**Background**
A car plant runs its own spot-welding and handling lines and repairs its own machines. It needs a floor-standing six-axis industrial robot arm for heavy welding guns and body parts. Stations stand all round each robot, and a stopped line costs more than a spare part.

**Goals**
- Carry 210 kg at the tool face, with the wrist centre up to 2,700 mm from the first axis.
- Turn at 75°/s or more about each of the first three axes and 90°/s or more about each wrist axis.
- Reach stations all round, with no dead sector.
- Return to a taught point within ±0.15 mm.
- Bring air, cooling water there and back, one spare hose and a field bus to the forearm.
- Let two fitters change any motor on site without taking a joint apart.
- Cost at most €35,000 to make, without the control cabinet.

**Constraints**
- 1,500 arms a year.
- At most 1,600 kg with hoses, lifted in one piece by the hall crane.
- The turning column stays within 800 mm of the first axis, because of the fence.
- Existing floor plates have eight M24 anchors on a 932 mm circle, 9° to either side of the diagonals, and two 20 mm pins on the same circle, at the left and right, midway between the diagonals.
- Tool face to ISO 9409-1-160-6-M10.
- Existing cabinets hold the drives, feed the motors from a 600 V link and supply 24 V to brakes and logic. Every axis must hold when power fails.
- If the control fails at full speed, the first three axes must be caught mechanically.
- Weld spatter, dust and water jets: IP65.
- The maker is a foundry with a machine shop and assembly hall. It can't age castings to harden them, and can't grind or lap gear flanks.

## Design

**What 210 kg at 2,700 mm asks of each joint**

The load weighs 2,060 N. I split the reach into 350 mm from the first axis to the shoulder, 1,250 mm of link arm and 1,100 mm of forearm, set 55 mm below the elbow. Stretched out, that gives 350 + 1,250 + 1,101 = 2,701 mm. The tool face lies 230 mm beyond the wrist centre.

The load's moment is 2,060 × 2.58 = 5.3 kN m at the shoulder, 2,060 × 1.33 = 2.7 kN m at the elbow and 2,060 × 0.23 = 0.47 kN m at A5. The arm's own weight about doubles the shoulder's figure, to an estimated 10.6 kN m.

**A serial arm, with the elbow's motor at the elbow**

A parallel link would let the A3 motor stand on the column. That motor weighs 27 kg, so at the elbow it costs 27 × 9.81 × 1.25 = 0.33 kN m, about 3% of the shoulder's moment. A second rod and its bearings aren't worth that, and they would limit how far the forearm folds. The arm is serial.

**Half the shoulder's moment needs another source**

The shoulder drive is rated at 5.75 kN m. A dead weight giving 8.4 kN m on a 1 m lever would weigh 860 kg and break the mass limit. I use a gas-charged oil cylinder behind the shoulder. With an 80 mm bore and a 40 mm rod it has 3,770 mm² of area, and at 118 bar it pulls 44 kN. With the link arm level its lever is 190 mm, so it gives 8.4 kN m. Over the whole travel I estimate that at most 5.5 kN m is left to the drive.

The barrel is thinnest at its bevelled mouths, 7.5 mm. At 160 bar the hoop stress there is 16 × 83 / (2 × 7.5) = 89 MPa, a quarter of S355's yield.

**Two motor sizes for six axes**

Every joint has a bought cycloidal reducer with its main bearings inside. A planetary stage would need a separate large bearing and another seat. The three main axes share one 5.5 kW motor, which gives 28 N m at standstill: 28 × 240 × 0.85 = 5.7 kN m, and 3,500 rpm / 240 gives 87°/s. A1 and A2 also share the reducer. A3 has a smaller one, rated at 4.9 kN m against about 3.7 for load and wrist.

The wrist motors give 10 N m at standstill and reach 4,500 rpm. A4 and A5 gear down by 180: 10 × 180 × 0.8 = 1.44 kN m and 150°/s. A6 gears down by 121: 0.97 kN m and 223°/s. Sharing keeps both price and spares stock down. Each motor has a brake that closes without power.

**Three drives through one forearm**

Wrist motors at the wrist would put 29 kg at the end of the forearm, in the spatter. Behind the elbow they help to balance it. Their drives run forward through two tubes, 45/37 and 35/25 mm, and a 20/14 mm shaft inside them. The elbow's input crosses above; the 55 mm drop leaves 55 − 27 − 22.5 = 5.5 mm between its hub and the outer tube.

Mitre gears and toothed belts in the fork's cheeks take A5 and A6 round the corner. The largest belt pull is 3,000 / (120 × 0.8) / 0.0407 = 770 N. I chose 20 mm HTD 8M belts with carbon cord, whose rating at that pull is still to be had from their maker. Each mitre gear's teeth are cut 0.1 mm thin. A pair's 0.2 mm of backlash lies before the reducers: 0.2 / 30 / 120 × 230 = 0.013 mm at the tool face for A5.

**Iron up to the elbow, aluminium beyond it**

Base, column and link arm are ductile iron sand castings. At 1,500 a year, cores make the hubs, ribs and cable duct in one pour, where a weldment would take hours of fitting and then straightening. Aluminium here would cost more and bend more. Forearm, wrist root, fork and tilt body are A356, since their weight hangs on the elbow.

Machined seats carry 3 mm of stock, and 4 mm on the link arm, whose seats lie far apart. It fits the machine table only corner to corner on a slant. Its bores are roughed there and then ground, so it has no counterbores.

The A356 stays as cast, so screw heads must not crush it. At the elbow a 10 mm steel ring spreads the load of twelve M16 screws. Their friction holds 12 × 56 kN × 0.15 × 0.072 m = 7.3 kN m. The drive's peak is 11, so six 16 mm spring pins can carry that alone: 11,000 / (6 × 0.097) = 18.9 kN each, or 59 MPa on 16 × 20 mm of aluminium, which may bear 90.

Short shafts, pins and the tool flange are turned steel; the long tubes and the A6 shaft are sawn from ground stock. Lids, motor slides and brackets are laser-cut.

**More than a turn, and still a hard stop**

A fixed stop has its own width, so it always leaves a dead sector. A1 therefore has a trailing stop. A buffer under the column pushes a steel dog on a loose ring, which turns 47° to either side before it meets a block. This gives ±185°.

The buffers at A1 and A2 are pieces of 25 × 25 × 3 mm steel tube that fold. By estimate they absorb 5.3 and 4.4 kJ, where 4.6 and 3.7 kJ arrive. Two turned steel cups do the same at A3. Hydraulic dampers would survive a crash, but they cost far more than a piece of tube that is renewed afterwards.

**Cables and hoses that roll instead of twisting**

The A1 motor stands on the axis, so nothing can pass through the middle. Cables and hoses lie as two rolling loops in a ring-shaped well in the base, one in each half. The cables for A3 to A6 then climb inside the link arm. The tool's hoses climb outside it through two bell-mouthed rings, where they can be changed without touching the wiring. Behind the base a walled box keeps water away from the electric half. On the forearm a sprung guide draws back the tool's own hose.

**Order of assembly and service**

The base is anchored, then come the A1 reducer, stop ring, column and A1 motor. The link arm arrives with both its reducers and is screwed to the shoulder, and the counterbalance is pinned in. The forearm follows. The wrist is built on a bench with its shafts and slid in from the front. It stays in the hoist until the A3 motor and its brake are on. Rear pulleys, belts and wrist motors go on from behind, and hoses, lids and guard last.

All motors are screwed on from outside. Before an A2 or A3 motor comes off, the arm must be slung, and at A2 also freed from the counterbalance's pull, because the brake leaves with it, and the reducer's oil drained. A sling can't hold the arm down, so once it is slung, the counterbalance's oil is let out through the fill valve until the gauge shows zero, and pumped in again afterwards. The sling then carries at most 10.6 / 1.25 = 8.5 kN at the elbow, less than the crane lifts with the whole robot. For a wrist motor the tool is propped. A gauge cartridge at each joint finds zero again.

**Check against the brief**

- Load and reach: 2,701 mm is met. 210 kg isn't shown yet: the shoulder's margin is only 5.5 against 5.75 kN m, on an estimate. Its moment must be worked out over the whole travel from weighed parts, and the counterbalance resized if it is too high; then to be tested.
- Speed: the axes are rated at 86, 84 and 84°/s on the main axes and 100, 110 and 184°/s on the wrist, which the gearing allows. In the shoulder's worst pose the full load takes 5,500 / (240 × 0.85) = 27 N m from its motor, which at full speed gives about 15 continuously; the elbow's 3.7 kN m takes 18. Both motors' effective torque over the plant's heaviest cycle must be worked out before release, and a motor that it overloads must be larger; then to be tested.
- All-round reach: met, 370°.
- Repeatability: to be tested.
- Services: met as far as the forearm, with four 14 mm hoses and a bus cable. The tool hose's return stroke is 280 mm, less than the wrist's whole range asks; the angles it allows are still to be worked out, and programs must respect them.
- Motor change: met, with the arm slung or the tool propped, and for the A2 motor with the counterbalance's pressure let off. The heaviest weighs 29 kg with its input gear, shared by two fitters.
- Cost: not costed; quotes and shop hours must be added up against the €35,000. Iron castings, as-cast aluminium, shared motors and folding stops serve it.
- Mass: 1,267 kg bare, about 1,400 kg with hoses and guard by estimate; to be weighed. Three M20 eyes lift it, each rated at 1,200 kg upright and 860 kg at a slant of up to 45°, against a share of about 470.
- Column: met, about 710 mm at its rear corner.
- Floor plate, tool face and supply: met, with eight 26 mm holes for the M24 anchors and two 20 mm pin holes on 932 mm, six M10 on 160 mm, and 600 V motors with 24 V brakes and logic.
- Holding without power: met. The brakes hold 45 N m × 240 = 10.8 kN m at A1 to A3, 12 × 180 = 2.2 kN m at A4 and A5, and 12 × 121 = 1.45 kN m at A6, against rated torques of at most 5.75, 1.45 and 0.9.
- Mechanical stops: to be drop-tested. At A3, cups 50 mm long would take 1.05 kJ at worst against 1.02, and steel varies by more than that 3%. They are therefore 60 mm long and fold a fifth further at the same force: 1.05 × 60 / 50 = 1.26 kJ, 24% in hand. The forearm's stop lug is short enough to leave A3 its whole travel. The A1 buffers have the least in hand, 15%. After a crash at the shoulder's rear end the counterbalance must be inspected too.
- IP65: to be tested.

Two more weak spots remain. The A6 mitre gears run at 11.7 m/s with milled flanks, which will be noisy and may wear. Their tooth life must be calculated; if it is short, they need flanks ground by a supplier or a lower top speed, as the 90°/s asked takes only 5.7 m/s. The A6 shaft turns at up to 3,711 rpm, and I estimate that it whirls from 4,600; this needs a run-up test. 
Large castings leave the milling machines with edges that can cut a fitter, and they are too heavy to tumble. A deburring bench therefore follows the machines, where every milled edge is broken by 0.3 mm by hand, at the price of some labour on every arm.

To the buyer: please don't release the arm for production before the stops of all three main axes are drop-tested. The deburring bench is a new step for the shop, and must be working before the first castings reach the fitters.

design.py (build123d, millimetres) builds the pieces and their assembly, and ends with product, the parts list, where each made piece names the folder of its shop programs. Its other words: bodies: what moves as one, the first standing still; joins: how the copies of a body hold; joints: a tree, each at 0 in the pose drawn; loose: taken away before the rest moves; stops: copies that meet at the end of a range; loops: pins that close a linkage; couples: gears, screws, belts and cables; followers: pushed along until they touch; springs: their two ends; cables: drawn only; order: each copy with the way it comes from, and how far; show: about six seconds of the product at work; stands: false if it is held, hung or bolted down; mounted: what a wall, door or bench holds; pushed: stays until it is moved on; yearly: how many are made in a year; spec: the ratings, loads, sizes and flows of such a product; drives: what moves each axis; tools: tool points with their payload; harnesses: wires and cables with their ends, holds and runs, cut to length. Part 1 of 6:

FILE: design.py
"""Six-axis industrial arm, 210 kg at 2,700 mm, with counterbalance and dress pack."""

import math
from collections import namedtuple
from functools import cache

from build123d import *


A2_OUT, A2_HIGH, LINK_LENGTH, ARM_DROP, ARM_LENGTH, HAND_LENGTH = 350, 750, 1250, 55, 1100, 230
POSE = {"A1": -4, "A2": -22, "A3": 35, "A4": 0, "A5": 19, "A6": 5}
TRAVEL = {"A1": (-185, 185), "A2": (-56, 90), "A3": (-209, 65), "A4": (-350, 350), "A5": (-125, 125), "A6": (-350, 350)}

# Shop practice. Screws are class 12.9 and go in with thread locker, which also seals through holes; covers and motors sit on flange sealant. Earth terminals go dry on bare metal
# Screws that load cast aluminium are tightened for its 90 MPa: M8 to 18 N m (14 kN), M10 to 30 N m (18 kN), M12 to 90 N m (45 kN), M16 to 150 N m (56 kN)
STOCK, GATE_STOCK = 3, 5  # on cast faces that are machined, and on those that also carry the runner
LINK_STOCK = 4  # on the link arm's faces and bores, which lie far apart
SEAT_PLAY = 0.1  # a milled pilot is this much over the bought unit's size
DRAFT = math.tan(math.radians(1.5))
EDGE_BREAK = 0.3  # on cut edges that a hand meets; the large castings' milled edges get it by hand and are drawn without it, and smaller pieces are tumbled
LEAD_IN, PRESS, BEARING_GRIP, PILOT_PLAY, SPIGOT_PLAY, PILOT_DEPTH, SPIGOT_LENGTH = 0.5, 0.03, 0.012, 0.04, 0.12, 3, 12
PITCH = {3: 0.5, 4: 0.7, 5: 0.8, 6: 1, 8: 1.25, 10: 1.5, 12: 1.75, 16: 2, 20: 2.5}
CLEAR = {3: 3.4, 4: 4.5, 5: 5.5, 6: 6.6, 8: 9, 10: 11, 12: 13.5, 16: 17.5}
HEAD = {3: (5.5, 2.5), 4: (7, 3), 5: (8.5, 4), 6: (10, 5), 8: (13, 6), 10: (16, 8), 12: (18, 10), 16: (24, 14)}  # ISO 4762: head, key
SUNK_HEAD = 13.44  # ISO 10642, M6
TOOLING_D = 8.5  # holes that hold a casting on the machine's table

# Cycloidal reducers. The pin ring's flange seats at 0, its tail lies below and the carrier's face above
Reducer = namedtuple("Reducer", "flange thick circle screws m spigot tail face carrier out_circle out_screws out_m out_depth bore")
MAIN_GEAR = Reducer(480, 30, 444, 24, 16, 400, 76, 72, 330, 290, 16, 16, 30, 68)
ELBOW_GEAR = Reducer(328, 24, 302, 20, 12, 276, 56, 72, 220, 144, 12, 16, 30, 60)
WRIST_GEAR = Reducer(240, 17, 219, 16, 10, 198, 34, 35, 164, 138, 9, 12, 19, 68)
HAND_GEAR = Reducer(218, 14, 200, 12, 8, 182, 32, 33, 150, 125, 12, 10, 17, 40)
SUNS = {"Main": 34, "A3": 26, "A4": 0, "A5": 32, "A6": 32}  # input pinions; A4 has an eccentric sleeve
INPUT_HUBS = {"Main": (56, 12, 92), "A3": (54, 176, 256), "A4": (67, -30, 37), "A5": (36, -24, -11.5), "A6": (36, -24, -14)}  # diameter, from, to
A4_COLLARS = 54, -30.8, 39  # the hollow input's ends lie between the unit's cover and the tube's circlip
A3_NEEDLE, A3_QUILL = (30, 42, 17), (22, 58)  # a bearing in the carrier centres the long A3 input; its waist (diameter, from) bends to the motor's offset with 140 N
PORT_CIRCLE, PORT_D = 140, 10
TAIL_PORTS = {MAIN_GEAR: (350, 12), WRIST_GEAR: (PORT_CIRCLE, 4), HAND_GEAR: (PORT_CIRCLE, 4)}  # circle and count of the ports through which oil passes a closed tail
RING_PINS, MAIN_RATIO, A4_RATIO, A5_RATIO, A6_RATIO = 40, 240, 120, 120, 121  # input turns for one of the joint
NECK_UNDER = 5  # the pin ring's neck ends this far below the carrier's face
# A1 and A2 are filled and vented beside their motors, through a passage in the carrier. The oil stands up to its cross bore at A1, and up to the plug at A2
FILLER_R, FILLER_ANGLE, FILLER_D, FILLER_CROSS_D, FILLER_CROSS_AT = 114, 101.25, 14, 10, 35

# Zeroing. The probe's feeler slides in a gauge cartridge, across the joint, and drops into a notch on the next link when the axis is at 0
GAUGE_ANGLES = {"Main": 60, "A3": 100, "A4": 180, "A5": 247, "A6": 150}
FEELER_D, NOTCH_DEPTH, GAUGE_SPOT_D, A6_GAUGE_R, A6_GAUGE_AT = 3, 2, 16, 98, 112

# Servo motors. The flange seats at 0 and the shaft points down
Motor = namedtuple("Motor", "square corner thick pilot circle m body waist stack length cap shaft shaft_length key bearing plug")
MAIN_MOTOR = Motor(190, 250, 16, 180, 215, 12, 172, 192, 205, 250, 36, 38, 80, 10, (40, 80, 18), 40)
WRIST_MOTOR = Motor(126, 150, 12, 110, 130, 8, 110, 114, 165, 205, 26, 24, 70, 8, (25, 52, 15), 24)
SOCKET_REACH, SOCKET_GAP, SOCKET_BELOW = 28, 16, 24

# Base
A1_FACE = 331
A1_SEAT = A1_FACE - MAIN_GEAR.face
WELL_FLOOR = 20
BASE_SECTION = [(500, -STOCK), (499, 34, 5), (447, 84, 10), (438, 88), (437, 115, 3), (427, 115, 3), (424, WELL_FLOOR, 12), (285, WELL_FLOOR, 20), (246, 225, 30), (245, A1_SEAT + STOCK),
                (197, A1_SEAT + STOCK), (195, 176, 5), (0, 176), (0, 162), (208, 162, 8), (212, 200, 6), (230, 200, 6), (266, 4, 10), (428, 4), (430, -STOCK)]
PAD_ANGLES, PAD_WIDTH, PAD_FROM, PAD_HIGH, ANCHOR_CIRCLE, ANCHOR_SPREAD, ANCHOR_D = (45, 135, 225, 315), 240, 440, 45, 932, 9, 26  # M24 with ISO 7089 washers
LOCATING_D, LOCATING_DEPTH = 20, 25  # two holes in the foot take the floor plate's pins
SUMP_DRAIN_ANGLE, SUMP_DRAIN_HIGH, SUMP_WEB = 90, 185, (50, 164, 204)  # a web carries the drain across the hollow: width, from, to
LINER_R, LINER_THICK, LINER_FROM, LINER_TO, LINER_ARC, LINER_STARTS = 425.5, 2, 68, 118, 158, (111, 271)  # wear strips inside the well's lip
BOX_FACE, BOX_PAD_WIDTH, BOX_PAD_HIGH, HOSE_GATE = 508, 370, 92, 270
LOOP_R, LOOP_CLAMP_ANGLES, LOOP_PAD = 335, (46, 134), WELL_FLOOR + 2  # rolling loops in the well
DRAIN_CIRCLE = 790
# End stops of A1 and A2: steel blocks on three M16 each, which shear at 340 kN, meet buffers of square steel tube that lean on cast lugs. A buffer stands the drives' 63 kN,
# and folds at 98 kN over 0.6 of its length: 5.3 kJ at A1 and 4.4 kJ at A2, where arm, load and rotor bring 4.6 and 3.7 kJ at full speed.
# Software limits brake the axes first. A buffer that has been run into is renewed
OVERRUN = 0.5  # the stops of A1 to A3 stand so many degrees beyond those limits, more than their cast lugs stray
STOP_WIDTH, STOP_HIGH, STOP_FLOOR, STOP_SINK_D, STOP_PLAY = 32, 44, 16, 25, 0.2
BUFFER_SIDE, BUFFER_WALL, BUFFER_CORNER, BUFFER_LENGTHS, BUFFER_LEDGE = 25, 3, 4.5, {"A1": 90, "A2": 75}, 20  # only its rear end lies on a ledge, so that it has room to fold
BUFFER_REACH, STOP_BUFFER_ANGLE = 45, 31.5  # a buffer reaches so far past its spoke, which then lies so far from the block's middle
# Trailing stop: a buffer under the column takes the dog along, until the ring under the dog meets one of two blocks.
# The ring turns round the reducer's neck, between its screws' heads below and two spring pins of each block above
STOP_RING, A1_STOP_ANGLE, A1_BLOCK_ANGLE, A1_BUFFER_ANGLE, A1_LUG_UNDER = (401, 516, 20), 97.5, 90, 17.5, 337
DOG_HIGH, DOG_BUFFER_ANGLE, DOG_PITCH = 40, 24, 7.5
STOP_PIN, STOP_PIN_DEPTH, STOP_RING_PLAY, SKIRT_UNDER = (4, 24), 16, 0.5, 333
STOP_RING_TRAVEL = TRAVEL["A1"][1] + OVERRUN - 180 + A1_BUFFER_ANGLE + DOG_BUFFER_ANGLE
ARROW = [(-28, -493), (28, -493), (0, -453)]

# Connection box behind the base. A wall parts its sealed electric half from the drained half for water and air, and each has its own lid
BOX_WIDTH, BOX_HEIGHT, BOX_DEPTH, BOX_MIDDLE, BOX_WALL, BOX_BACK, BOX_CORNER, LID_THICK = 440, 270, 230, 150, 7, 12, 24, 6
BOX_SCREWS = [(x, z) for x in (-170, 170) for z in (42, 74)]
# The protective earth ends on a stud that is screwed into the base and clamps the box; a second one outside takes the equipotential conductor. Their seats are bare
EARTH_AT, EARTH_OUTSIDE_AT, EARTH_BOSS_D, EARTH_BOSS, EARTH_LENGTH, EARTH_PROUD, TOOTHED_WASHER, EARTH_NUT = (146, 58), (160, 470), 22, 2, 45, 17, (8.4, 15, 0.8), (13, 6.8)
LID_SCREWS = [(x, BOX_MIDDLE + z) for x in (14, 206) for z in (-121, 121)]  # of one half
BOX_PARTITION, LID_GAP, BOX_DRAINS, BOX_DRAIN_D, CABLE_BUNDLE_D, CABLE_SEAL = 8, 1, [(x, BOX_DEPTH - 12) for x in (60, 160)], 12, 36, 12
ENTRY_X = 66
BOARD_SIZE, BOARD_AT, BOARD_HOLES, STANDOFF = (190, 100, 1.6), (-110, 205), [*((x, y) for x in (-90, 90) for y in (-45, 45)), (0, 27)], 10
MOTOR_SOCKET_AT, DATA_SOCKET_AT, MEDIA_AT = (-110, 85), (-160, 215), (110, 80)

MOTOR_SOCKET, DATA_SOCKET, MEDIA_BLOCK = ((142, 44), (130, 32), (112, 34)), ((38, 38), (28, 28), (20, 20)), ((140, 70), (120, 52), (122, 30))  # flange, screws, cut-out
MEDIA_HIGH, MEDIA_PITCH, COUPLER = 29, 24, 16
GASKET, GASKET_WIDTH, LID_SPACER = 3, 24, (6.4, 12, 2)  # closed-cell nitrile foam; the lid is screwed down on four spacers that lie in its holes

# Rotating column
COLUMN_R, PLATE_UNDER, PLATE_TOP, DECK_R, DECK_UNDER, DECK_TOP = 510, 320, 332, 388, 386, 400
HUB_WALL, HUB_FLOOR_R, HUB_CORE, MOTOR_SEAT_D, SPOT_FACE_D = 29, 162, 170, 270, 26  # between carrier and motor at A1 and A2
A1_MOTOR = A1_FACE + HUB_WALL
COLUMN_UNDERSIDE = [(198, A1_FACE + 1), (202, DECK_UNDER, 3), (242, DECK_UNDER, 2), (242.5, SKIRT_UNDER), (252, SKIRT_UNDER), (254, DECK_UNDER, 30), (372, DECK_UNDER, 12), (378, PLATE_UNDER)]  # the hoses roll in its cove
COLUMN_SECTION = [(COLUMN_R, PLATE_UNDER), (COLUMN_R - 0.5, PLATE_TOP, 3), (DECK_R + 4, PLATE_TOP, 8), (DECK_R - 2, DECK_TOP, 22), (182, DECK_TOP, 6), (179, A1_MOTOR - 1, 4), (HUB_FLOOR_R + 2, A1_MOTOR - 1),
                  (HUB_FLOOR_R, A1_MOTOR + STOCK), (HUB_CORE / 2, A1_MOTOR + STOCK), (HUB_CORE / 2, A1_FACE + 1), *COLUMN_UNDERSIDE]
LOBE_BACK = 585
LOBE = [(-500, 90), (-412, LOBE_BACK, 25), (-190, LOBE_BACK, 25), (-110, 490), (-110, 400), (-330, 260), (-410, 90)]
A2_SEAT = -37
A2_FACE = A2_SEAT + MAIN_GEAR.face
A2_MOTOR = A2_FACE + HUB_WALL
DRUM_FACE, DRUM_R, DRUM_RIM, LIP_FROM, LIP_R, LIP_BORE = A2_FACE + 1, 252, 256, 14, 248, 241
DRUM_OUTSIDE = [(0, DRUM_FACE), (LIP_BORE, DRUM_FACE), (LIP_BORE, LIP_FROM), (LIP_R, LIP_FROM), (LIP_R, 40), (DRUM_R, 40), (DRUM_R, 150, 400), (238, DRUM_RIM - 14, 40), (226, DRUM_RIM, 5), (0, DRUM_RIM)]
DRUM_INSIDE = [(0, A2_MOTOR + STOCK), (HUB_FLOOR_R, A2_MOTOR + STOCK), (HUB_FLOOR_R + 2, A2_MOTOR - 1), (232, A2_MOTOR - 1, 16), (232, 150, 380), (218, DRUM_RIM - 20, 20), (212, DRUM_RIM - 8),
               (212, DRUM_RIM + 1), (0, DRUM_RIM + 1)]
DRUM_COLLAR = [(170, 50), (182, 50), (182, 234), (180, 236), (172, 236), (170, 234)]  # with the ribs it makes the drum a double wall, which keeps the A2 seat square
DRUM_RIB, RIB_THICK, DRUM_RIBS = [(176, 50), (244, 50), (244, 150), (230, 230), (176, 230)], 12, 12
PEDESTAL_BACK, PEDESTAL_SIDE, PEDESTAL_WALL, PEDESTAL_TOP = -180, 262, 26, 620
GUSSET = [(-270, DECK_TOP - 8), (10, DECK_TOP - 8), (-75, 520, 150), (-125, 715), (-140, 715), (-190, 600), (-270, 545)]
STUB_AT, STUB_D, STUB_BORE, STUB_END = (-282, 448), 84, 66, -6
CONDUIT_SLOT, HOSE_SLOT = ((272, 178), 170, 84, 118), ((70, 318), 280, 84, 174)  # middle, length, width, angle
UNDER_CLAMP_ANGLES, UNDER_CLAMP_R, UNDER_PAD = (6, 122), 311, DECK_UNDER - 6
FRONT_CLAMP, SIDE_CLAMP, DECK_CLAMP = (-73, -452), (458, 90), (-205, -262)
SIDE_POST_TOP = 405
REST_PAD, REST_PAD_AT = (20, 44, 80), (511, 99)  # a flat on that post's end, on which the casting stands while the A2 seat is milled
BAND_FROM, BAND_TO, BAND_THICK, BAND_START, BAND_ARC, BAND_CORNER, BAND_SCREW_X, BAND_SCREWS = -34, 39, 3, 20, 180, 16, 22, (30, 65, 100)
A2_STOP_ANGLE, A2_LUG_FROM, A2_LUG_ANGLE, A2_TRACK_R, A2_TRACK = 82.5, 12, 28, 203, DRUM_FACE + 4  # the stop block runs in a sunk track
# For the crane, three DIN 580 M20 eyes of 1,200 kg each go into bosses round the centre of gravity; they come off once the robot is anchored
LIFTING_BOSSES, LIFTING_BOSS_D, LIFTING_BOSS_TOP = [(320, -90), (-120, 305), (-315, -125)], 48, 420

# Counterbalance. Charged to 60 bar at its shortest, it pulls with 44 kN at 118 bar when the link arm is level, and leaves 5.5 kN m at most to the A2 drive
BALANCE_X, BALANCE_PIVOT, BALANCE_LEVER, PIN_D, PIN_LENGTH, BUSH_D, BUSH_LENGTH = -295, (500, 670), 200, 40, 216, 44, 40
EYE_PIN_LENGTH, EYE_BEARING, WIPER, PORT_SEALS, PORT_SEAL_THICK = 164, (68, 38), (50, 5), {18: (18.7, 26), 12: (12.7, 18)}, 1.5
# A keeper plate on the unloaded side lies in a slot of each pin, and holds it against sliding and turning
KEEPER, KEEPER_THICK, KEEPER_SCREWS, PIN_PROUD, PIN_SLOT, PIN_SLOT_DEPTH = (25, 66, 6), 6, [(0, -22), (0, 22)], 14, 6.2, 5
EAR_R, EAR_GAP, EAR_WEB, EAR_BOSS, EAR_SHIM = 62, 120, (62, 84), 44, 4.8  # shims take up the cast gap beside the pivot block
EAR = [(120, PLATE_UNDER + 4), (578, PLATE_UNDER + 4), (560, 670), (500, 725), (445, 690), (340, 490, 200), (120, 438)]
EAR_PADS, EAR_PAD_D, EAR_PAD_HIGH = [(540, 472), (420, 472)], 36, 10  # blanked threads for a transport bracket
# A wall leads the cylinder's pull from the ears to the drum, and a lower one ties in the outer ear. A tower round the A1 motor and a web across the pedestal's back
# close both to boxes, which stand on the A1 hub; the cable set passes through a window
SPINE = [(-230, 440), (-230, -96, 130), (-122, -236, 130), (104, -236, 8), (104, -170, 8), (40, -194, 150), (-194, -194, 190), (-198, 440, 12)]
SPINE_TOP, EAR_TIE, EAR_TIE_TOP = 560, [(-384, 400), (-384, 80, 60), (-218, -90), (-218, -40), (-350, 95, 40), (-350, 400)], 445
TOWER, TOWER_ROOM = [(0, DECK_UNDER + 4), (206, DECK_UNDER + 4), (202, SPINE_TOP - 2), (0, SPINE_TOP - 2)], [(0, DECK_UNDER), (181, DECK_UNDER), (185, SPINE_TOP), (0, SPINE_TOP)]
TOWER_SLOPE, TOWER_WINDOW, TOWER_WINDOW_D = [(-100, SPINE_TOP), (220, 505), (220, SPINE_TOP)], (135, 462), 72
WEB, WEB_TOP, GAUGE_NICHE = [(56, -204), (250, -146), (250, -122), (56, -178)], 700, (32, 72)  # the tower bulges round A1's gauge cartridge: inside, outside
BLOCK, BLOCK_FRONT, TIE_PITCH = 110, 60, 84
BARREL_D, BARREL_BORE, BARREL_LENGTH, BARREL_SPIGOT, BARREL_SEAT = 100, 80, 350, 98, 5  # it leaves the piston room while the A2 buffer folds
HEAD_AT = BLOCK_FRONT + BARREL_LENGTH - 2 * BARREL_SEAT
# The link arm leans back over the head, and clears it while the A2 buffer folds: the gauge stands on the outer flank, and a flush plug shuts the top
HEAD_THICK, HEAD_REACH, ACCUMULATOR_OUT, OIL_WAY, OIL_PORT = 62, 132, 108, 8, 33
ROD_D, ROD_LENGTH, ROD_THREAD, ROD_END, ROD_LAND_D, ROD_LAND = 40, 412, 30, 36, 32, 12
PISTON_LENGTH, SEAL_LEAD, SEAL_SLOPE = ROD_END + ROD_LAND, 4, math.tan(math.radians(20))  # seals go on over long lead-ins
EYE_WIDTH, EYE_GAP, EYE_R, EYE_LENGTH, EYE_SHANK = 56, 66, 48, 121, 60

# Link arm. Rows: height, outer and inner side, front and back, corner radius
LINK_ROWS = [(-20, -337, -85, -218, 205, 30), (60, -360, -92, -212, 200, 32), (180, -392, -128, -192, 182, 34), (330, -418, -160, -170, 164, 36), (500, -436, -184, -154, 150, 38), (650, -436, -193, -146, 143, 38),
             (830, -416, -198, -141, 140, 38), (960, -392, -200, -142, 142, 36), (1080, -362, -199, -148, 148, 34), (LINK_LENGTH, -324, -196, -158, 158, 30)]
LINK_WALL, LINK_SPIGOT = 11, 18
# Toward its open foot the wall swells inward to twice its thickness, and runs into the hub's back in a radius. Rows of the room that is left
FOOT_ROOM = [(-30, -314, -200, -196, 183, 30), (70, -341, -192, -189, 177, 22), (170, -368, -150, -172, 162, 16), (270, -394, -163, -163, 155, 22), (370, -416, -174, -158, 153, 28)]
RATING_PLATE, RATING_THICK, RATING_AT, RATING_LEAN = (105, 52, 3), 0.5, (-280, -190, 205), 9
A3_SEAT = -184
A3_FACE = A3_SEAT + ELBOW_GEAR.face
HUB_OUTSIDE = [(0, A2_SEAT + LINK_STOCK), (242, A2_SEAT + LINK_STOCK), (242, -85, 120), (228, -150, 40), (190, -192, 8), (168, -194, 4), (160, -172, 6), (0, -176)]
HUB_INSIDE = [(0, -30), (200 - LINK_STOCK, -30), (200 - LINK_STOCK, -51), (204, -54), (204, -82, 10), (224, -98, 10), (215, -142, 25), (196, -162, 10), (0, -163)]
ELBOW_OUTSIDE = [(0, A3_SEAT + LINK_STOCK), (165, A3_SEAT + LINK_STOCK), (165, -328, 22), (139, -329), (135, -336, 4), (0, -336)]
ELBOW_INSIDE = [(0, -177), (138 - LINK_STOCK, -177), (138 - LINK_STOCK, -198), (140, -200), (140, -243, 6), (0, -243)]
ELBOW_CUP, ELBOW_MOUTH_R = -254, 122
LINK_ARCH = [(-240, -60), (-240, -24), (-100, 22, 200), (0, 58, 150), (95, 58, 60), (150, -10), (150, -60)]
LUG_R, LUG_FROM, LUG_TO = 52, -366, -150
EYE_SLOT, EYE_SLOT_AT, EYE_SLOT_DEPTH = (220, EYE_GAP, 32), (100, BALANCE_X, 20), 170  # the slot for the rod's eye ends round in the back wall
LINK_CLAMPS = [(-414, -30, 174), (-404, -10, 1047)]
DUCT_CLAMP = (-228, -40, 10)
A3_STOP_R, A3_STOP_HALF, A3_STOP_HIGH, A3_STOP_TO = 262, 50, 64, -128
# The A3 buffers are steel cups, which stand the drive's peak and fold when the forearm runs into them at speed
CUP_D, CUP_WALL, CUP_FLOOR, BUFFER_HIGH = 30, 1.5, 5, 60
A3_BUFFER_BELOW = round(math.sqrt(A3_STOP_R ** 2 - (A3_STOP_HALF + BUFFER_HIGH) ** 2))  # so far under the elbow's axis, their mouths meet the middle of the arc's ends

# Forearm. Rows: place along it, bottom and top, link side and motor side, corner radius
ARM_BACK, ARM_FRONT, ARM_WALL = 215, -558, 12
CASE_WIDTH, CASE_HEIGHT, CASE_CORNER, CASE_RIM, CASE_FLOOR, BULKHEAD = 160, 542, 55, 20, 156, 132
ARM_ROWS = [(-545, -159, 49, -104, 104, 98), (-420, -172, 66, -110, 108, 100), (-260, -192, 92, -114, 100, 90), (-120, -206, 124, -104, 78, 68), (0, -224, 152, -94, 72, 60),
            (70, -268, 180, -86, 76, 57), (140, -324, 214, -80, 80, CASE_CORNER), (340, -329, 219, -80, 80, CASE_CORNER)]
# The circle of the wrist's screws is wider than the A4 reducer, so that a straight driver passes it
ROOT_D, ROOT_CIRCLE, ROOT_SCREWS, ROOT_SPIGOT, ROOT_DOWEL = 278, 254, 16, 184, (8, 24)
ARM_FLANGE = [(0, ARM_FRONT - STOCK), (ROOT_D / 2, ARM_FRONT - STOCK), (ROOT_D / 2, -532, 4), (116, -532, 10), (98, -490), (0, -490)]
ARM_BARREL = [(0, A3_FACE - 6), (148, A3_FACE - 6), (153, -60, 40), (156, 0), (0, 0)]
A3_MOTOR, A3_PAD, A3_WALL, A3_SEAT_R = 80, 204, 24, 88
ARC_WALL, ARC_FROM, ARC_TO, A3_BUFFER_X, LIFTING_EYE = 44, -176, -20, -153, (176, -256)  # the eye lifts the bare forearm only
# A web ties the stop arc to the accessory pad, and the wall swells inward under the arc
ARC_WEB, ARC_WEB_THICK, ARC_SWELL = [(-245, 84), (-140, 108), (-140, 160), (-214, 151)], 22, (0, 8, 14, 14, 0)
CASE_TOOLING = [(190, -ARM_DROP + side * 144) for side in (-1, 1)]  # plugged after milling
# A steel ring spreads the A3 screws' load to 37 MPa, and their friction holds 7,200 N m. Six spring pins alone take the peak of 11,000, at 60 MPa
PRESSURE_RING, ELBOW_PIN, ELBOW_PINS = (64, 176, 10), (16, 40), (194, 6, 15)
BRIDGE_HIGH, BRIDGE_SCREWS = 98, [(x, y) for x in (-25, 25) for y in (-300, -380)]
POST_FOOT, POST_HIGH, POST_D, POSTS = 171, 55, 30, [(x, y) for x in (-28, 28) for y in (-130, 10)]
POST_PAD_CORE, POST_PAD_CORE_AT, POST_PAD_THICK = (62, 120, 45), -70, 29  # the pad under the posts is cored from inside, up to their holes
SIDE_PAD, SIDE_SCREWS = 116, [(y, -ARM_DROP) for y in (-340, -410)]

# Wrist drive behind the elbow. At the axes' peak torques and 80% efficiency no belt pulls more than 770 N
BELT_PITCH, BELT_WIDTH, BELT_BACK, BELT_LAND, PULLEY_WIDTH, MOTOR_TEETH, TUBE_TEETH, CHEEK_TEETH = 8, 20, 1.6, 0.7, 26, 24, 36, {1: 32, -1: 26}  # HTD 8M
MOTOR_APART, MOTOR_PLATE, SPACER_LENGTH, A4_PULLEY, A5_PULLEY, PULLEY_HUB = 175.3, 16, 104, 161, 188, 16
# The A4 and A5 motors sit on slides: pushed inward, a pulley slips into its belt, and drawn outward it tensions it. The belt is plucked through a plug hole
SLIDE, SLIDE_THICK, SLIDE_TRAVEL, SLIDE_SCREWS, SLIDE_STEP, SLIDE_OPENING, BELT_PORT = (126, CASE_WIDTH, 12), 8, 4, (84, 142), 104, 100, (88, 38)
IDLER_TEETH, IDLER_THROW, IDLER_GRIP, IDLER_OUT = 22, 6, 19, {1: 32.5, -1: 15}  # toothed idlers on eccentrics tension the cheek belts from inside
PLATE_BACK = ARM_BACK + MOTOR_PLATE
PLATE_SCREWS, PLATE_END_SCREWS = [(u, v) for u in (-87, 87) for v in (-70, 70)], [(-261, 0), (261, 0)]
A4_TUBE, A5_TUBE, A6_SHAFT = (45, 37), (35, 25), 20
# The A6 shaft is hollow, so that it and the A5 tube that carries it whirl only above its top speed; a core plug behind the pinion's pin keeps the oil in
A6_BORE, CORE_PLUG_HIGH, CORE_PLUG_WALL, CORE_PLUG_DEEP = 14, 6, 1, 30
# It runs in a needle bearing behind its pinion, in two sealed ones deep in the A5 tube, and on its motor
NOSE_BEARING, NOSE_SEAT, NEEDLE, NEEDLE_SEAT, NEEDLE_WAY = (A6_SHAFT, 28, 13), (27.99, 37), (A6_SHAFT, 26, 16), (25.98, 250), (26.5, 230)  # seats K6 and N6: diameter, depth
SHAFT_SEALS = {"Nose seal": (A6_SHAFT, 28, 4), "Tube seal": (A5_TUBE[0], 42, 4), "Retainer seal": (A4_TUBE[0], 62, 7), "Cartridge seal": (25, 42, 7)}  # they keep the wrist's oil from the belts
A4_NOSE_D, THRUST_BEARING, REAR_THRUST_BEARING, SHIM = 44.2, (35, 4), (35, 10), (28, 0.6)  # the A6 shaft is shimmed between two thrust bearings, one at each end of the A5 tube
COUPLING_LENGTH, COUPLING_SPLIT = 60, 23
BALL_BEARINGS = {"6005": (25, 47, 12), "6007": (35, 62, 14), "6207": (35, 72, 17), "6009": (45, 75, 16), "6014": (70, 110, 20)}
BEARING_SEATS = {size: outside - BEARING_GRIP / (2 if size == "6007" else 1) for size, (_, outside, _) in BALL_BEARINGS.items()}  # K7; J7 in the motor plate
# The A4 tube's rear bearing is pressed onto it on the bench. The wrist's screws draw it through a cast funnel into the bulkhead's J7 bore, with 0.5 kN; there it floats as the arm warms
REAR_SEAT_D, REAR_SEAT_DEPTH, REAR_FUNNEL, BULKHEAD_WINDOW_D = BALL_BEARINGS["6009"][1] - BEARING_GRIP / 2, CASE_FLOOR - BULKHEAD, 7, 68
COUPLING_AT = ARM_BACK + BALL_BEARINGS["6007"][2] + REAR_THRUST_BEARING[1] + SHIM[1]
Key = namedtuple("Key", "length high seat hub")
KEY, SHAFT_KEY, TUBE_KEY, MOTOR_KEYWAY = 6, Key(18, 6, 3.5, 2.8), Key(22, 4, 2.5, 1.6), 3.3  # DIN 6885-1; on the thin tubes the low form of DIN 6885-3, with hubs broached to suit
KEY_SLOT = KEY - PRESS  # P9

# Wrist, about its centre. Fork rows: place across, radius about A5, place and radius of the rear round
A4_SEAT, A5_SEAT, A6_SEAT = 365, 77, 171
A4_FACE, A5_FACE, A6_FACE = A4_SEAT + WRIST_GEAR.face, A5_SEAT + WRIST_GEAR.face, A6_SEAT + HAND_GEAR.face
ROOT_BACK, ROOT_WALL, ROOT_FLANGE, ROOT_R = ARM_LENGTH + ARM_FRONT, 20, 18, 108
# The A4 tube's front bearing sits between two circlips. A steel retainer under the carrier's screws clamps it in the root, spreads their load and holds a seal
ROOT_BEARING_AT, RETAINER_D, RETAINER_THICK, TUBE_CLIP = A4_FACE + 6, 168, 12, (44, 1.1)  # light circlips, whose shallow grooves spare the tube's wall
A5_PRESSURE_RING = 102, 176, 6
A5_MITRE, A6_MITRE = 262.5, 191.5
FORK_GAP, WELL, CHEEK, COVER_TOP, COVER_FLANGE, COVER_LEDGE, COVER_TAPER, CHEEK_RIM = 114, 126, 146, 167, 6, 13, 0.4, 14
FORK_ROWS = [(-CHEEK - STOCK, 72, A6_MITRE, 66), (-100, 80, 240, 80), (-50, 90, 260, 92), (0, 98, 264, 96), (50, 108, 266, 93), (100, 117, 267, 84), (CHEEK + STOCK, 114, A5_MITRE, 67)]
FORK_NECK = [(0, A4_SEAT + STOCK), (120, A4_SEAT + STOCK), (120, 336, 6), (108, 320, 30), (88, 250), (0, 250)]
CROTCH_ANGLE, CROTCH_OFF, A5_BUFFER_AT = 54, 113, 168
FORK_FOOT = 120  # a pad on the large ear, on which the fork stands while its neck is milled
# The wrist has three oil baths, each between a fill and a drain plug: A4 with the fork's mitres, A5 with the hand's mitres, and A6. The first drains with the forearm pointing down
FORK_DRAIN_AT, FORK_PLUG_AT, A5_PLUG_AT, A6_PLUG_AT = 182, (270, 96), 52, 149
DRAIN_NICHE_D, DRAIN_BOSS_D, DRAIN_BOSS = 16, 26, 11  # in the sloping crotch each drain starts on a flat floor, with a boss behind it
TILT_DRUM = [(0, A5_SEAT + STOCK), (121, A5_SEAT + STOCK), (121, -8, 14), (80, -26, 20), (62, -84 - STOCK), (0, -84 - STOCK)]
TILT_NOSE = [(0, A6_SEAT + STOCK), (109, A6_SEAT + STOCK), (109, 126, 30), (88, 88, 60), (66, 20), (0, 20)]
TILT_ROOM = [(0, 30), (88, 30, 10), (88, -4, 8), (58, -18, 10), (42, -66, 5), (0, -66)]
TRUNNION_SEAT, TRUNNION_FLANGE, TRUNNION_CIRCLE = 84, 104, 88
MITRE_MODULE, MITRE_TEETH, MITRE_FACE, MITRE_BACKLASH, MITRE_BACK, PINION_END = 5, 12, 11, 0.1, 35, 48
MITRE_ROOT_R = 2
CARTRIDGE_D, CARTRIDGE_FROM, CARTRIDGE_TO, CARTRIDGE_FLANGE, CARTRIDGE_CIRCLE, STUB_SHAFT, SHAFT_END = 68, 70, 131, 98, 82, 20, 160
MITRE_SHIM, CARTRIDGE_O_RING = 0.5, (64, 2.5)  # every mitre is set to its contact pattern and backlash by a shim, chosen from 0.3 to 0.8
FLANGE_D, TOOL_CIRCLE, TOOL_RECESS, TOOL_RECESS_DEPTH, TOOL_PIN = 200, 160, 100, 8, 10  # ISO 9409-1-160-6-M10
FLANGE_COLLAR = 204  # behind the holder ring; it carries the A6 notch
FLANGE_THICK, FLANGE_SINK = HAND_LENGTH - A6_FACE, 11

# Dress pack
HOSE_D, ARM_HOSE_D, GUIDE_RING_D, MAIN_CONDUIT_D, CONDUIT_D, LINES_D = 72, 64, 80, 54, 46, 35
GUIDE_RING_FLARE = 6  # both mouths widen, so that the hose can slide through at a slant
CLAMP_HIGH, CLAMP_TALL, CLAMP_WIDTH, CLAMP_WALL, CLAMP_FOOT, SEAM = 55, 80, 30, 11, 12, 1
BRIDGE_THICK, HOSE_CROSSING, CONDUIT_CROSSING = 8, -435, -324
BRIDGE = [(-245, -502, 8), (85, -502, 8), (85, -272, 8), (-180, -272, 8), (-180, -368, 8), (-245, -368, 8)]
BRIDGE_HOSE_X, BRIDGE_LINES_X, BRIDGE_CONDUIT_X = -225, (-130, 62), (-160, 62)
SHELF_THICK, SHELF_FROM, SHELF_TO, SHELF_TOP, SHELF_LEVEL, SHELF_REACH, SHELF_BEND, SHELF_BLOCK = 6, -490, -280, -30, -268, 236, 6, (192, -355)
BUS_BOX, BUS_BOX_AT, BUS_BOX_SCREWS, BUS_SOCKET = (100, 86, 50), (-440, -203), (76, 62), (-18, 10)
GUIDE_THICK, GUIDE_HIGH, GUIDE_WALL, GUIDE_FLANGE = 10, 122, 2.4, 16
GUIDE_TOP = POST_FOOT + POST_HIGH + GUIDE_THICK
GUIDE_LEDGE, GUIDE_BEAD, GUIDE_BEADS = (4, 30), (24, 80, 4), (-245, -20)  # a step round the cover's foot, and two beads in its top, sunk so that it lies flat for trimming
GUIDE = [(-62, -345, 42), (62, -345, 42), (76, 160, 30), (322, 160, 42), (322, 490, 150), (-62, 490, 150)]
GUIDE_PLATE = [(-80, -395, 12), (80, -395, 12), (92, 105, 20), (340, 105, 12), (340, 508, 168), (-80, 508, 168)]
GUIDE_SCREWS = [(-71, -300), (-71, 0), (-71, 300), (130, 499), (331, 300), (150, 151), (80, -20), (72, -300)]
OUTLET_AT, INLET_AT = (0, -380), (254, 124)
# The inlet trumpet grips the hose. Its loop under the cover pays out through the outlet, against a spring between the outlet's tail and a collar on the hose,
# which draws it back with 100 to 250 N. The collar's tongue runs in a slot of the plate
BARE_HOSE_D, OUTLET_TAIL, RETURN_STROKE, SPRING_WIRE, SPRING_D, SPRING_COILS, SPRING_FITTED, SPRING_FREE = 70, 60, 280, 5, 84, 24, 600, 780
COLLAR_D, COLLAR_WIDTH, COLLAR_FOOT, COLLAR_LUG, COLLAR_SLIT, COLLAR_PLAY, GUIDE_SLOT = 90, 20, 34, (-9, 16, 57), 3, 0.4, 10
SPRING_AT = OUTLET_AT[1] + OUTLET_TAIL
COLLAR_AT = SPRING_AT + SPRING_FITTED + COLLAR_WIDTH / 2
HOLDER_D, HOLDER_WIDTH, HOLDER_AT, HOLDER_SOCKET, HOLDER_SLIT, HOLDER_LUG = 240, 24, 14, (150, 205), 8, 129
TUBE_D, TUBE_WALL, TUBE_END, CROSS_AT, CROSS_SIZE, CROSS_UNDER, BALL_HIGH, BALL_D = 35, 4, 428, 382, (60, 50), 46, 78, 150
WEAR_RING_D, WEAR_RING_WIDTH, WEAR_RINGS = 90, 40, [((-35, -610, 190), (-0.38, -0.6, -0.7)), ((-222, -795, 2), (-0.6, -0.7, -0.4)), ((-328, -975, -40), (-0.4, -0.9, 0))]  # place and way of the hose
CROSS_TOP, CROSS_LUG, SADDLE, SADDLE_SCREWS = 52, (26, 32), (104, 50, 8), (82, 26)

GUARD_MIDDLE, GUARD_R, GUARD_TOP_R, GUARD_HIGH, GUARD_RIM, GUARD_WALL = (-10, -872), 482, 440, 210, 34, 2.75
GUARD_LEGS, GUARD_SPREAD, GUARD_BOW = 765, 11.5, 2700


# ---------------------------------------------------------------- sketches and features

X, Y, Z = Vector(1, 0, 0), Vector(0, 1, 0), Vector(0, 0, 1)
CUT = Mode.SUBTRACT
Hole = namedtuple("Hole", "at along d depth thread length pitch ream sink", defaults=(0, 0, 0, False, 0))


def along_x(x=0, y=0, z=0):
    """A plane square to X, whose own axes are Y and Z."""
    return Plane((x, y, z), Y, X)


def along_y(y=0, x=0, z=0):
    """A plane square to Y, whose own axes are Z and X."""
    return Plane((x, y, z), Z, Y)


def along_z(z=0, x=0, y=0):
    return Plane((x, y, z), X, Z)


def flipped(plane):
    return Plane(plane.origin, plane.x_dir, -plane.z_dir)


def spun(plane, angle):
    return Plane(plane.origin, plane.x_dir.rotate(Axis((0, 0, 0), plane.z_dir), angle), plane.z_dir)


def polar(r, angle):
    return r * math.cos(math.radians(angle)), r * math.sin(math.radians(angle))


def spots(plane, points):
    """The plane, moved to each of its points."""
    return [Plane(plane.from_local_coords(tuple(p)), plane.x_dir, plane.z_dir) for p in points]


def ring(plane, circle, count, start=None):
    """Places on a bolt circle; they straddle the plane's first axis unless a start is given."""
    return spots(plane, [polar(circle / 2, (180 / count if start is None else start) + 360 * k / count) for k in range(count)])


def radial(plane, r, angle):
    """A place on a drum about the plane's normal, facing outward."""
    out = spun(plane, angle).x_dir
    return Plane(plane.origin + out * r, plane.z_dir, out)


def outline(points, plane=Plane.XY):
    """A face inside corners (u, v) or (u, v, radius)."""
    corners = []
    for before, here, after in zip(points[-1:] + points[:-1], points, points[1:] + points[:1]):
        p = Vector(*here[:2])
        if len(here) == 2:
            corners.append([p])
            continue
        a, b = (Vector(*before[:2]) - p).normalized(), (Vector(*after[:2]) - p).normalized()
        half = math.acos(a.dot(b)) / 2
        reach = here[2] / math.tan(half)
        corners.append([p + a * reach, p + (a + b).normalized() * here[2] * (1 / math.sin(half) - 1), p + b * reach])
    edges = []
    for corner, following in zip(corners, corners[1:] + corners[:1]):
        if len(corner) == 3:
            edges.append(Edge.make_three_point_arc(*corner))
        if (following[0] - corner[-1]).length > 1e-6:
            edges.append(Edge.make_line(corner[-1], following[0]))
    return plane * Face(Wire(edges))


def oblong(length, width, r=0):
    return [(u * length / 2, v * width / 2, r)[:3 if r else 2] for u, v in ((-1, -1), (1, -1), (1, 1), (-1, 1))]


def inset(points, by):
    """An anticlockwise outline moved inward; its corner radii follow."""
    moved = []
    for before, here, after in zip(points[-1:] + points[:-1], points, points[1:] + points[:1]):
        p = Vector(*here[:2])
        a, b = (p - Vector(*before[:2])).normalized(), (Vector(*after[:2]) - p).normalized()
        q = p + Z.cross(a + b) * by / (1 + a.dot(b))
        moved.append((q.X, q.Y, *(max(r - by * math.copysign(1, a.cross(b).Z), 3) for r in here[2:])))
    return moved


def teardrop(r1, apart, r2, plane=Plane.XY):
    """The face round two circles, the first at the origin."""
    lean = math.degrees(math.acos((r1 - r2) / apart))
    (u1, v1), (u2, v2) = polar(r1, lean), polar(r2, lean)
    a, b, c, d = (u1, -v1), (apart + u2, -v2), (apart + u2, v2), (u1, v1)
    return plane * Face(Wire([Edge.make_line(a, b), Edge.make_three_point_arc(b, (apart + r2, 0), c), Edge.make_line(c, d), Edge.make_three_point_arc(d, (-r1, 0), a)]))


def segment(inner, outer, start, end, plane=Plane.XY, back=BUFFER_REACH):
    """The face of a part of a ring. Its ends are parallel to the spokes at two angles, and set back from them."""
    (a, b, c), (d, e, g) = ([polar(r, start + math.degrees(math.asin(back / r))), polar(r, (start + end) / 2), polar(r, end - math.degrees(math.asin(back / r)))] for r in (outer, inner))
    return plane * Face(Wire([Edge.make_three_point_arc(a, b, c), Edge.make_line(c, g), Edge.make_three_point_arc(g, e, d), Edge.make_line(d, a)]))


def even(rows, count):
    """Rows at even steps, on curves that pass through the given ones and never overshoot them."""
    rates = [[(v - u) / (b[0] - a[0]) for u, v in zip(a, b)] for a, b in zip(rows, rows[1:])]
    slopes = [rates[0], *([2 * p * q / (p + q) if p * q > 0 else 0 for p, q in zip(a, b)] for a, b in zip(rates, rates[1:])), rates[-1]]
    for i in range(count):
        s = rows[0][0] + (rows[-1][0] - rows[0][0]) * i / (count - 1)
        k = max(j for j in range(len(rows) - 1) if rows[j][0] <= s)
        h = rows[k + 1][0] - rows[k][0]
        t = (s - rows[k][0]) / h
        yield [(1 + 2 * t) * (1 - t) ** 2 * a + t * (1 - t) ** 2 * h * p + t * t * (3 - 2 * t) * b + t * t * (t - 1) * h * q for a, b, p, q in zip(rows[k], rows[k + 1], slopes[k], slopes[k + 1])]


def sections(rows, plane_at, wall=0, count=14):
    """A limb's rounded sections, drafted both ways from the parting; with a wall, those of its room."""
    faces = []
    for s, u0, u1, v0, v1, r in even(rows, count):
        u0, u1, v0, v1, r = u0 + wall, u1 - wall, v0 + wall, v1 - wall, r - wall
        faces.append(outline([(u1, 0), (u1 - DRAFT * v1, v1, r), (u0 + DRAFT * v1, v1, r), (u0, 0), (u0 - DRAFT * v0, v0, r), (u1 + DRAFT * v0, v0, r)], plane_at(s)))
    return faces


def turn(profile, plane=Plane.XY, mode=Mode.ADD):
    """Revolves a profile (radius, height) about the plane's normal."""
    revolve(outline(profile, Plane(plane.origin, plane.x_dir, -plane.y_dir)), Axis(plane.origin, plane.z_dir), mode=mode)


def rod(d, start, end, plane=Plane.XY, mode=Mode.ADD, bore=0):
    turn([(bore / 2, start), (d / 2, start), (d / 2, end), (bore / 2, end)], plane, mode)


def slab(points, start, end, plane=Plane.XY, mode=Mode.ADD):
    extrude(outline(points, plane.offset(start)), end - start, dir=plane.z_dir, mode=mode)


def pad(length, width, depth, plane, slope=0.1, r=8, mode=Mode.ADD):
    """A cast pad whose top lies in the plane and which widens downward."""
    top = oblong(length, width, r)
    loft([outline(top, plane), outline(inset(top, -slope * depth), plane.offset(-depth))], ruled=True, mode=mode)


def recess(d, depth, plane, above=STOCK + 1):
    """A bored seat under the plane, with its lead-in."""
    turn([(0, -depth), (d / 2, -depth), (d / 2, -LEAD_IN), (d / 2 + LEAD_IN, 0), (d / 2 + LEAD_IN, above), (0, above)], plane, CUT)


def rims(plate, axis=Axis.Z):
    """The outer edges of a flat piece's two faces."""
    return [edge for face in plate.faces().filter_by(axis) for edge in face.outer_wire().edges()]


def tapped(places, m, length, pitch=None, depth=None):
    pitch = pitch or PITCH[m]
    return [Hole(p.origin, -p.z_dir, round(m - pitch + 0.01, 1), depth or length + 3 * pitch, m, length, pitch) for p in places]


def plain(places, d, depth, ream=False, sink=0):
    return [Hole(p.origin, -p.z_dir, d, depth, ream=ream, sink=sink) for p in places]


def drill(holes):
    """Drilled holes with their points; threads at the major diameter."""
    tools = []
    for h in holes:
        mouth = [(h.thread / 2, -2), (h.thread / 2, h.length), (h.d / 2, h.length)] if h.thread else [(h.d / 2, -2)]
        if h.sink:
            mouth = [(h.sink / 2, -2), (h.sink / 2, 0), (h.d / 2, (h.sink - h.d) / 2)]
        tools.append(Plane(h.at, z_dir=h.along) * Solid.revolve(outline([(0, -2), *mouth, (h.d / 2, h.depth), (0, h.depth + 0.3 * h.d)], Plane.XZ), 360, Axis.Z))
    for size in {(h.d, tuple(h.along)) for h in holes}:
        add([tool for tool, h in zip(tools, holes) if (h.d, tuple(h.along)) == size], mode=CUT)


def stepped(steps, start, side=1):
    """A shaft's outline through (diameter, end) steps with a lead-in on each edge; side -1 gives a bore's."""
    points = []
    for k, (d, end) in enumerate(steps):
        r, edge = d / 2, d / 2 - side * LEAD_IN
        points += [(edge, start), (r, start + LEAD_IN)] if k == 0 or side * (d - steps[k - 1][0]) > 0 else [(r, start)]
        points += [(r, end - LEAD_IN), (edge, end)] if k == len(steps) - 1 or side * (d - steps[k + 1][0]) > 0 else [(r, end)]
        start = end
    return points


def closed(outside, inside=None):
    """The section between an outline and a bore, or the axis."""
    return outside + (inside or [(0, outside[0][1]), (0, outside[-1][1])])[::-1]


def key_seat(d, middle, key=SHAFT_KEY):
    slab(oblong(key.length, KEY_SLOT, KEY_SLOT / 2), d / 2 - key.seat, d, Plane((0, 0, middle), Z, X), CUT)


def keyed_bore(d, key, start, end):
    top = d / 2 + (MOTOR_KEYWAY if key > KEY else SHAFT_KEY.hub if d == STUB_SHAFT else TUBE_KEY.hub)
    rod(d + 0.02, start, end, mode=CUT)
    slab([(0, -key / 2), (top, -key / 2), (top, key / 2), (0, key / 2)], start, end, mode=CUT)


def pitch_r(teeth):
    return teeth * BELT_PITCH / (2 * math.pi)


def belt_runs(wheels):
    """The straight runs anticlockwise round wheels (place, teeth): the angle at which each leaves its wheel, its start and its end."""
    for (a, m), (b, n) in zip(wheels, wheels[1:] + wheels[:1]):
        way = Vector(b) - Vector(a)
        angle = math.degrees(math.atan2(way.Y, way.X) - math.acos((pitch_r(m) - pitch_r(n)) / way.length)) % 360
        yield angle, Vector(a) + polar(pitch_r(m), angle), Vector(b) + polar(pitch_r(n), angle)

def wheel_phases(wheels):
    """How far each wheel is turned to mesh with the belt."""
    phases = [0]
    for (angle, start, end), (_, m), (_, n) in zip(belt_runs(wheels), wheels, wheels[1:]):
        teeth = (angle - phases[-1]) * m / 360 + (end - start).length / BELT_PITCH
        phases.append((angle - teeth * 360 / n) % (360 / n))
    return phases


def clamp_screws(place, d):
    """A hose clamp stands on its place, and the hose runs along the place's second axis."""
    return spots(place, [(side * (d / 2 + CLAMP_WALL + 8), 0) for side in (-1, 1)])


def clamp_length(d):
    return d + 2 * CLAMP_WALL + 34


def keeper_place(mouth):
    """A keeper plate lies beside a pin's bore, toward the first axis."""
    return spots(mouth, [((PIN_D + KEEPER[0]) / 2 - PIN_SLOT_DEPTH, 0)])[0]


def keeper_screws(mouth):
    return spots(keeper_place(mouth), KEEPER_SCREWS)


def case_screws(gear, seat):
    return ring(seat, gear.circle, gear.screws)


def carrier_screws(gear, plane):
    return ring(plane, gear.out_circle, gear.out_screws, 0)


def motor_screws(motor, seat):
    return ring(seat, motor.circle, 4)


def notch_place(gear, seat, name):
    """The zero notch in the end of a pin ring's neck."""
    return spots(spun(seat.offset(gear.face - NECK_UNDER), GAUGE_ANGLES[name]), [(0.48 * gear.spigot, 0)])[0]


def gauge_place(gear, seat, name, slant, reach):
    """A gauge cartridge's seat, which looks at the notch from so far off, slanted outward."""
    notch, (up, out) = notch_place(gear, seat, name), polar(1, slant)
    return Plane(notch.origin, notch.y_dir, notch.z_dir * up + notch.x_dir * out).offset(reach)


def gauge_hole(place, depth, sunk=20):
    """A spot drill's cone seats the cartridge, and the tapping hole goes through for the feeler."""
    return plain([place.offset(sunk)], GAUGE_SPOT_D, sunk - 0.9) + tapped([place], 8, 13, depth=depth)


def earth_boss(place):
    turn([(0, STOCK), (EARTH_BOSS_D / 2, STOCK), (EARTH_BOSS_D / 2 + 0.5, -EARTH_BOSS - 1), (0, -EARTH_BOSS - 1)], place)


def plug_holes(places, depth):
    return tapped(places, 18, 11, 1.5, depth)


# ---------------------------------------------------------------- base and column

LOOP_CLAMPS = [(spun(along_z(LOOP_PAD, *polar(LOOP_R + 18, a)), a), MAIN_CONDUIT_D) for a in LOOP_CLAMP_ANGLES]
PADS = [spun(along_z(PAD_HIGH), a) for a in PAD_ANGLES]
PAD_SLANT = 12  # the pocket's back follows the well's lip, and runs out at this angle
PAD_APEX = PAD_FROM / math.cos(math.radians(PAD_SLANT))
PAD_CORNER = PAD_APEX - PAD_WIDTH / 2 * math.tan(math.radians(PAD_SLANT))
PAD = [(PAD_CORNER, -PAD_WIDTH / 2, 14), (530, -PAD_WIDTH / 2, 14), (530, PAD_WIDTH / 2, 14), (PAD_CORNER, PAD_WIDTH / 2, 14), (PAD_APEX, 0, PAD_FROM)]
PAD_JACKS = [spots(p, [(ANCHOR_CIRCLE / 2, 0)])[0] for p in PADS]
BASE_PLUGS = [radial(along_z(SUMP_DRAIN_HIGH), 254, SUMP_DRAIN_ANGLE)]
EARTH_TERMINAL = along_z(BOX_PAD_HIGH + EARTH_BOSS, *EARTH_OUTSIDE_AT)
BASE_DRAINS = plain(ring(along_z(WELL_FLOOR), DRAIN_CIRCLE, 4, 20), TOOLING_D, 20)
BASE_HOLES = [*tapped(case_screws(MAIN_GEAR, along_z(A1_SEAT)), MAIN_GEAR.m, 29), *tapped(PAD_JACKS, 16, PAD_HIGH + 4),
              *plain([s for p in PADS for s in spots(p, [polar(ANCHOR_CIRCLE / 2, side * ANCHOR_SPREAD) for side in (-1, 1)])], ANCHOR_D, PAD_HIGH + 2),
              *tapped([along_y(BOX_FACE, x, z) for x, z in BOX_SCREWS], 8, 16), *plug_holes(BASE_PLUGS, 65), *plain(ring(flipped(along_z()), ANCHOR_CIRCLE, 2, 0), LOCATING_D, LOCATING_DEPTH, ream=True),
              *tapped([s for place, d in LOOP_CLAMPS for s in clamp_screws(place, d)], 8, 21), *tapped([along_y(BOX_FACE, *EARTH_AT)], 8, 16), *tapped([EARTH_TERMINAL], 8, EARTH_LENGTH - EARTH_PROUD + 1)]


@cache
def base_casting():
    with BuildPart() as arrow:
        turn([(440, 30), (499, 30), (499, 40), (447, 90)])
        slab(ARROW, 0, 100, mode=Mode.INTERSECT)
    with BuildPart() as base:
        turn(BASE_SECTION)
        add(arrow.part)
        width, start, end = SUMP_WEB
        slab([(200, -width / 2), (243, -width / 2), (243, width / 2), (200, width / 2)], start, end, spun(Plane.XY, SUMP_DRAIN_ANGLE))
        for place in PADS:
            loft([outline(PAD, place.offset(STOCK)), outline(inset(PAD, -2), place.offset(60))], ruled=True, mode=CUT)
        cheeks = [(-BOX_PAD_WIDTH / 2, 392), (-HOSE_GATE / 2 + 5, 410), (HOSE_GATE / 2 - 5, 410), (BOX_PAD_WIDTH / 2, 392), (BOX_PAD_WIDTH / 2, BOX_FACE + STOCK), (-BOX_PAD_WIDTH / 2, BOX_FACE + STOCK)]
        loft([outline(cheeks, along_z(-STOCK)), outline(inset(cheeks, 1.5), along_z(BOX_PAD_HIGH))], ruled=True)
        slab([(WELL_FLOOR + 1, -HOSE_GATE / 2, 10), (130, -HOSE_GATE / 2 - 3), (130, HOSE_GATE / 2 + 3), (WELL_FLOOR + 1, HOSE_GATE / 2, 10)], 370, 530, along_y(), CUT)
        for place, d in LOOP_CLAMPS:
            pad(clamp_length(d) + 2, CLAMP_WIDTH + 4, 12, place.offset(STOCK))
        earth_boss(EARTH_TERMINAL)
    return base.part


def make_base():
    with BuildPart() as base:
        add(base_casting())
        rod(1200, -10, 0, mode=CUT)
        rod(600, A1_SEAT, A1_SEAT + 10, mode=CUT)
        recess(MAIN_GEAR.spigot + SEAT_PLAY, SPIGOT_LENGTH + 2, along_z(A1_SEAT))
        for place in PADS:
            slab(PAD, 0, STOCK, place, CUT)
        for place, d in LOOP_CLAMPS:
            slab(clamp_seat(d), 0, 30, place, CUT)
        slab(oblong(300, 500), BOX_FACE, BOX_FACE + 10, along_y(), CUT)
        rod(EARTH_BOSS_D + 2, 0, STOCK + 1, EARTH_TERMINAL, CUT)
        drill(BASE_DRAINS + BASE_HOLES)
    return base.part


def make_well_liner():
    with BuildPart() as liner:
        revolve(outline([(LINER_R - LINER_THICK, LINER_FROM), (LINER_R, LINER_FROM), (LINER_R, LINER_TO), (LINER_R - LINER_THICK, LINER_TO)], Plane.XZ), Axis.Z, LINER_ARC)
    return liner.part


def clamp_seat(d):
    return oblong(clamp_length(d) + 8, CLAMP_WIDTH + 12, 11)


def buffer_place(floor, angle, side, axis):
    """The middle of a stop buffer's rear end, on its lug. It lies on the main reducer's screw circle, and its first axis points away from its ledge."""
    spoke = spun(spots(floor.offset(-BUFFER_SIDE / 2), [polar(MAIN_GEAR.circle / 2, angle)])[0], angle)
    return Plane(spoke.origin, spoke.z_dir, spoke.y_dir * side).offset(BUFFER_REACH - BUFFER_LENGTHS[axis])


def buffer_screw(place):
    """Where its screw enters the ledge."""
    return Plane(place.from_local_coords((-BUFFER_SIDE / 2, 0, BUFFER_LEDGE / 2)), place.z_dir, place.x_dir)


def buffer_ledge(place, high):
    slab(oblong(BUFFER_LEDGE + 2, BUFFER_SIDE, 1), -high - 1, 0, buffer_screw(place))


SHOULDER = along_x(0, -A2_OUT, A2_HIGH)
PIVOT = along_x(BALANCE_X, *BALANCE_PIVOT)
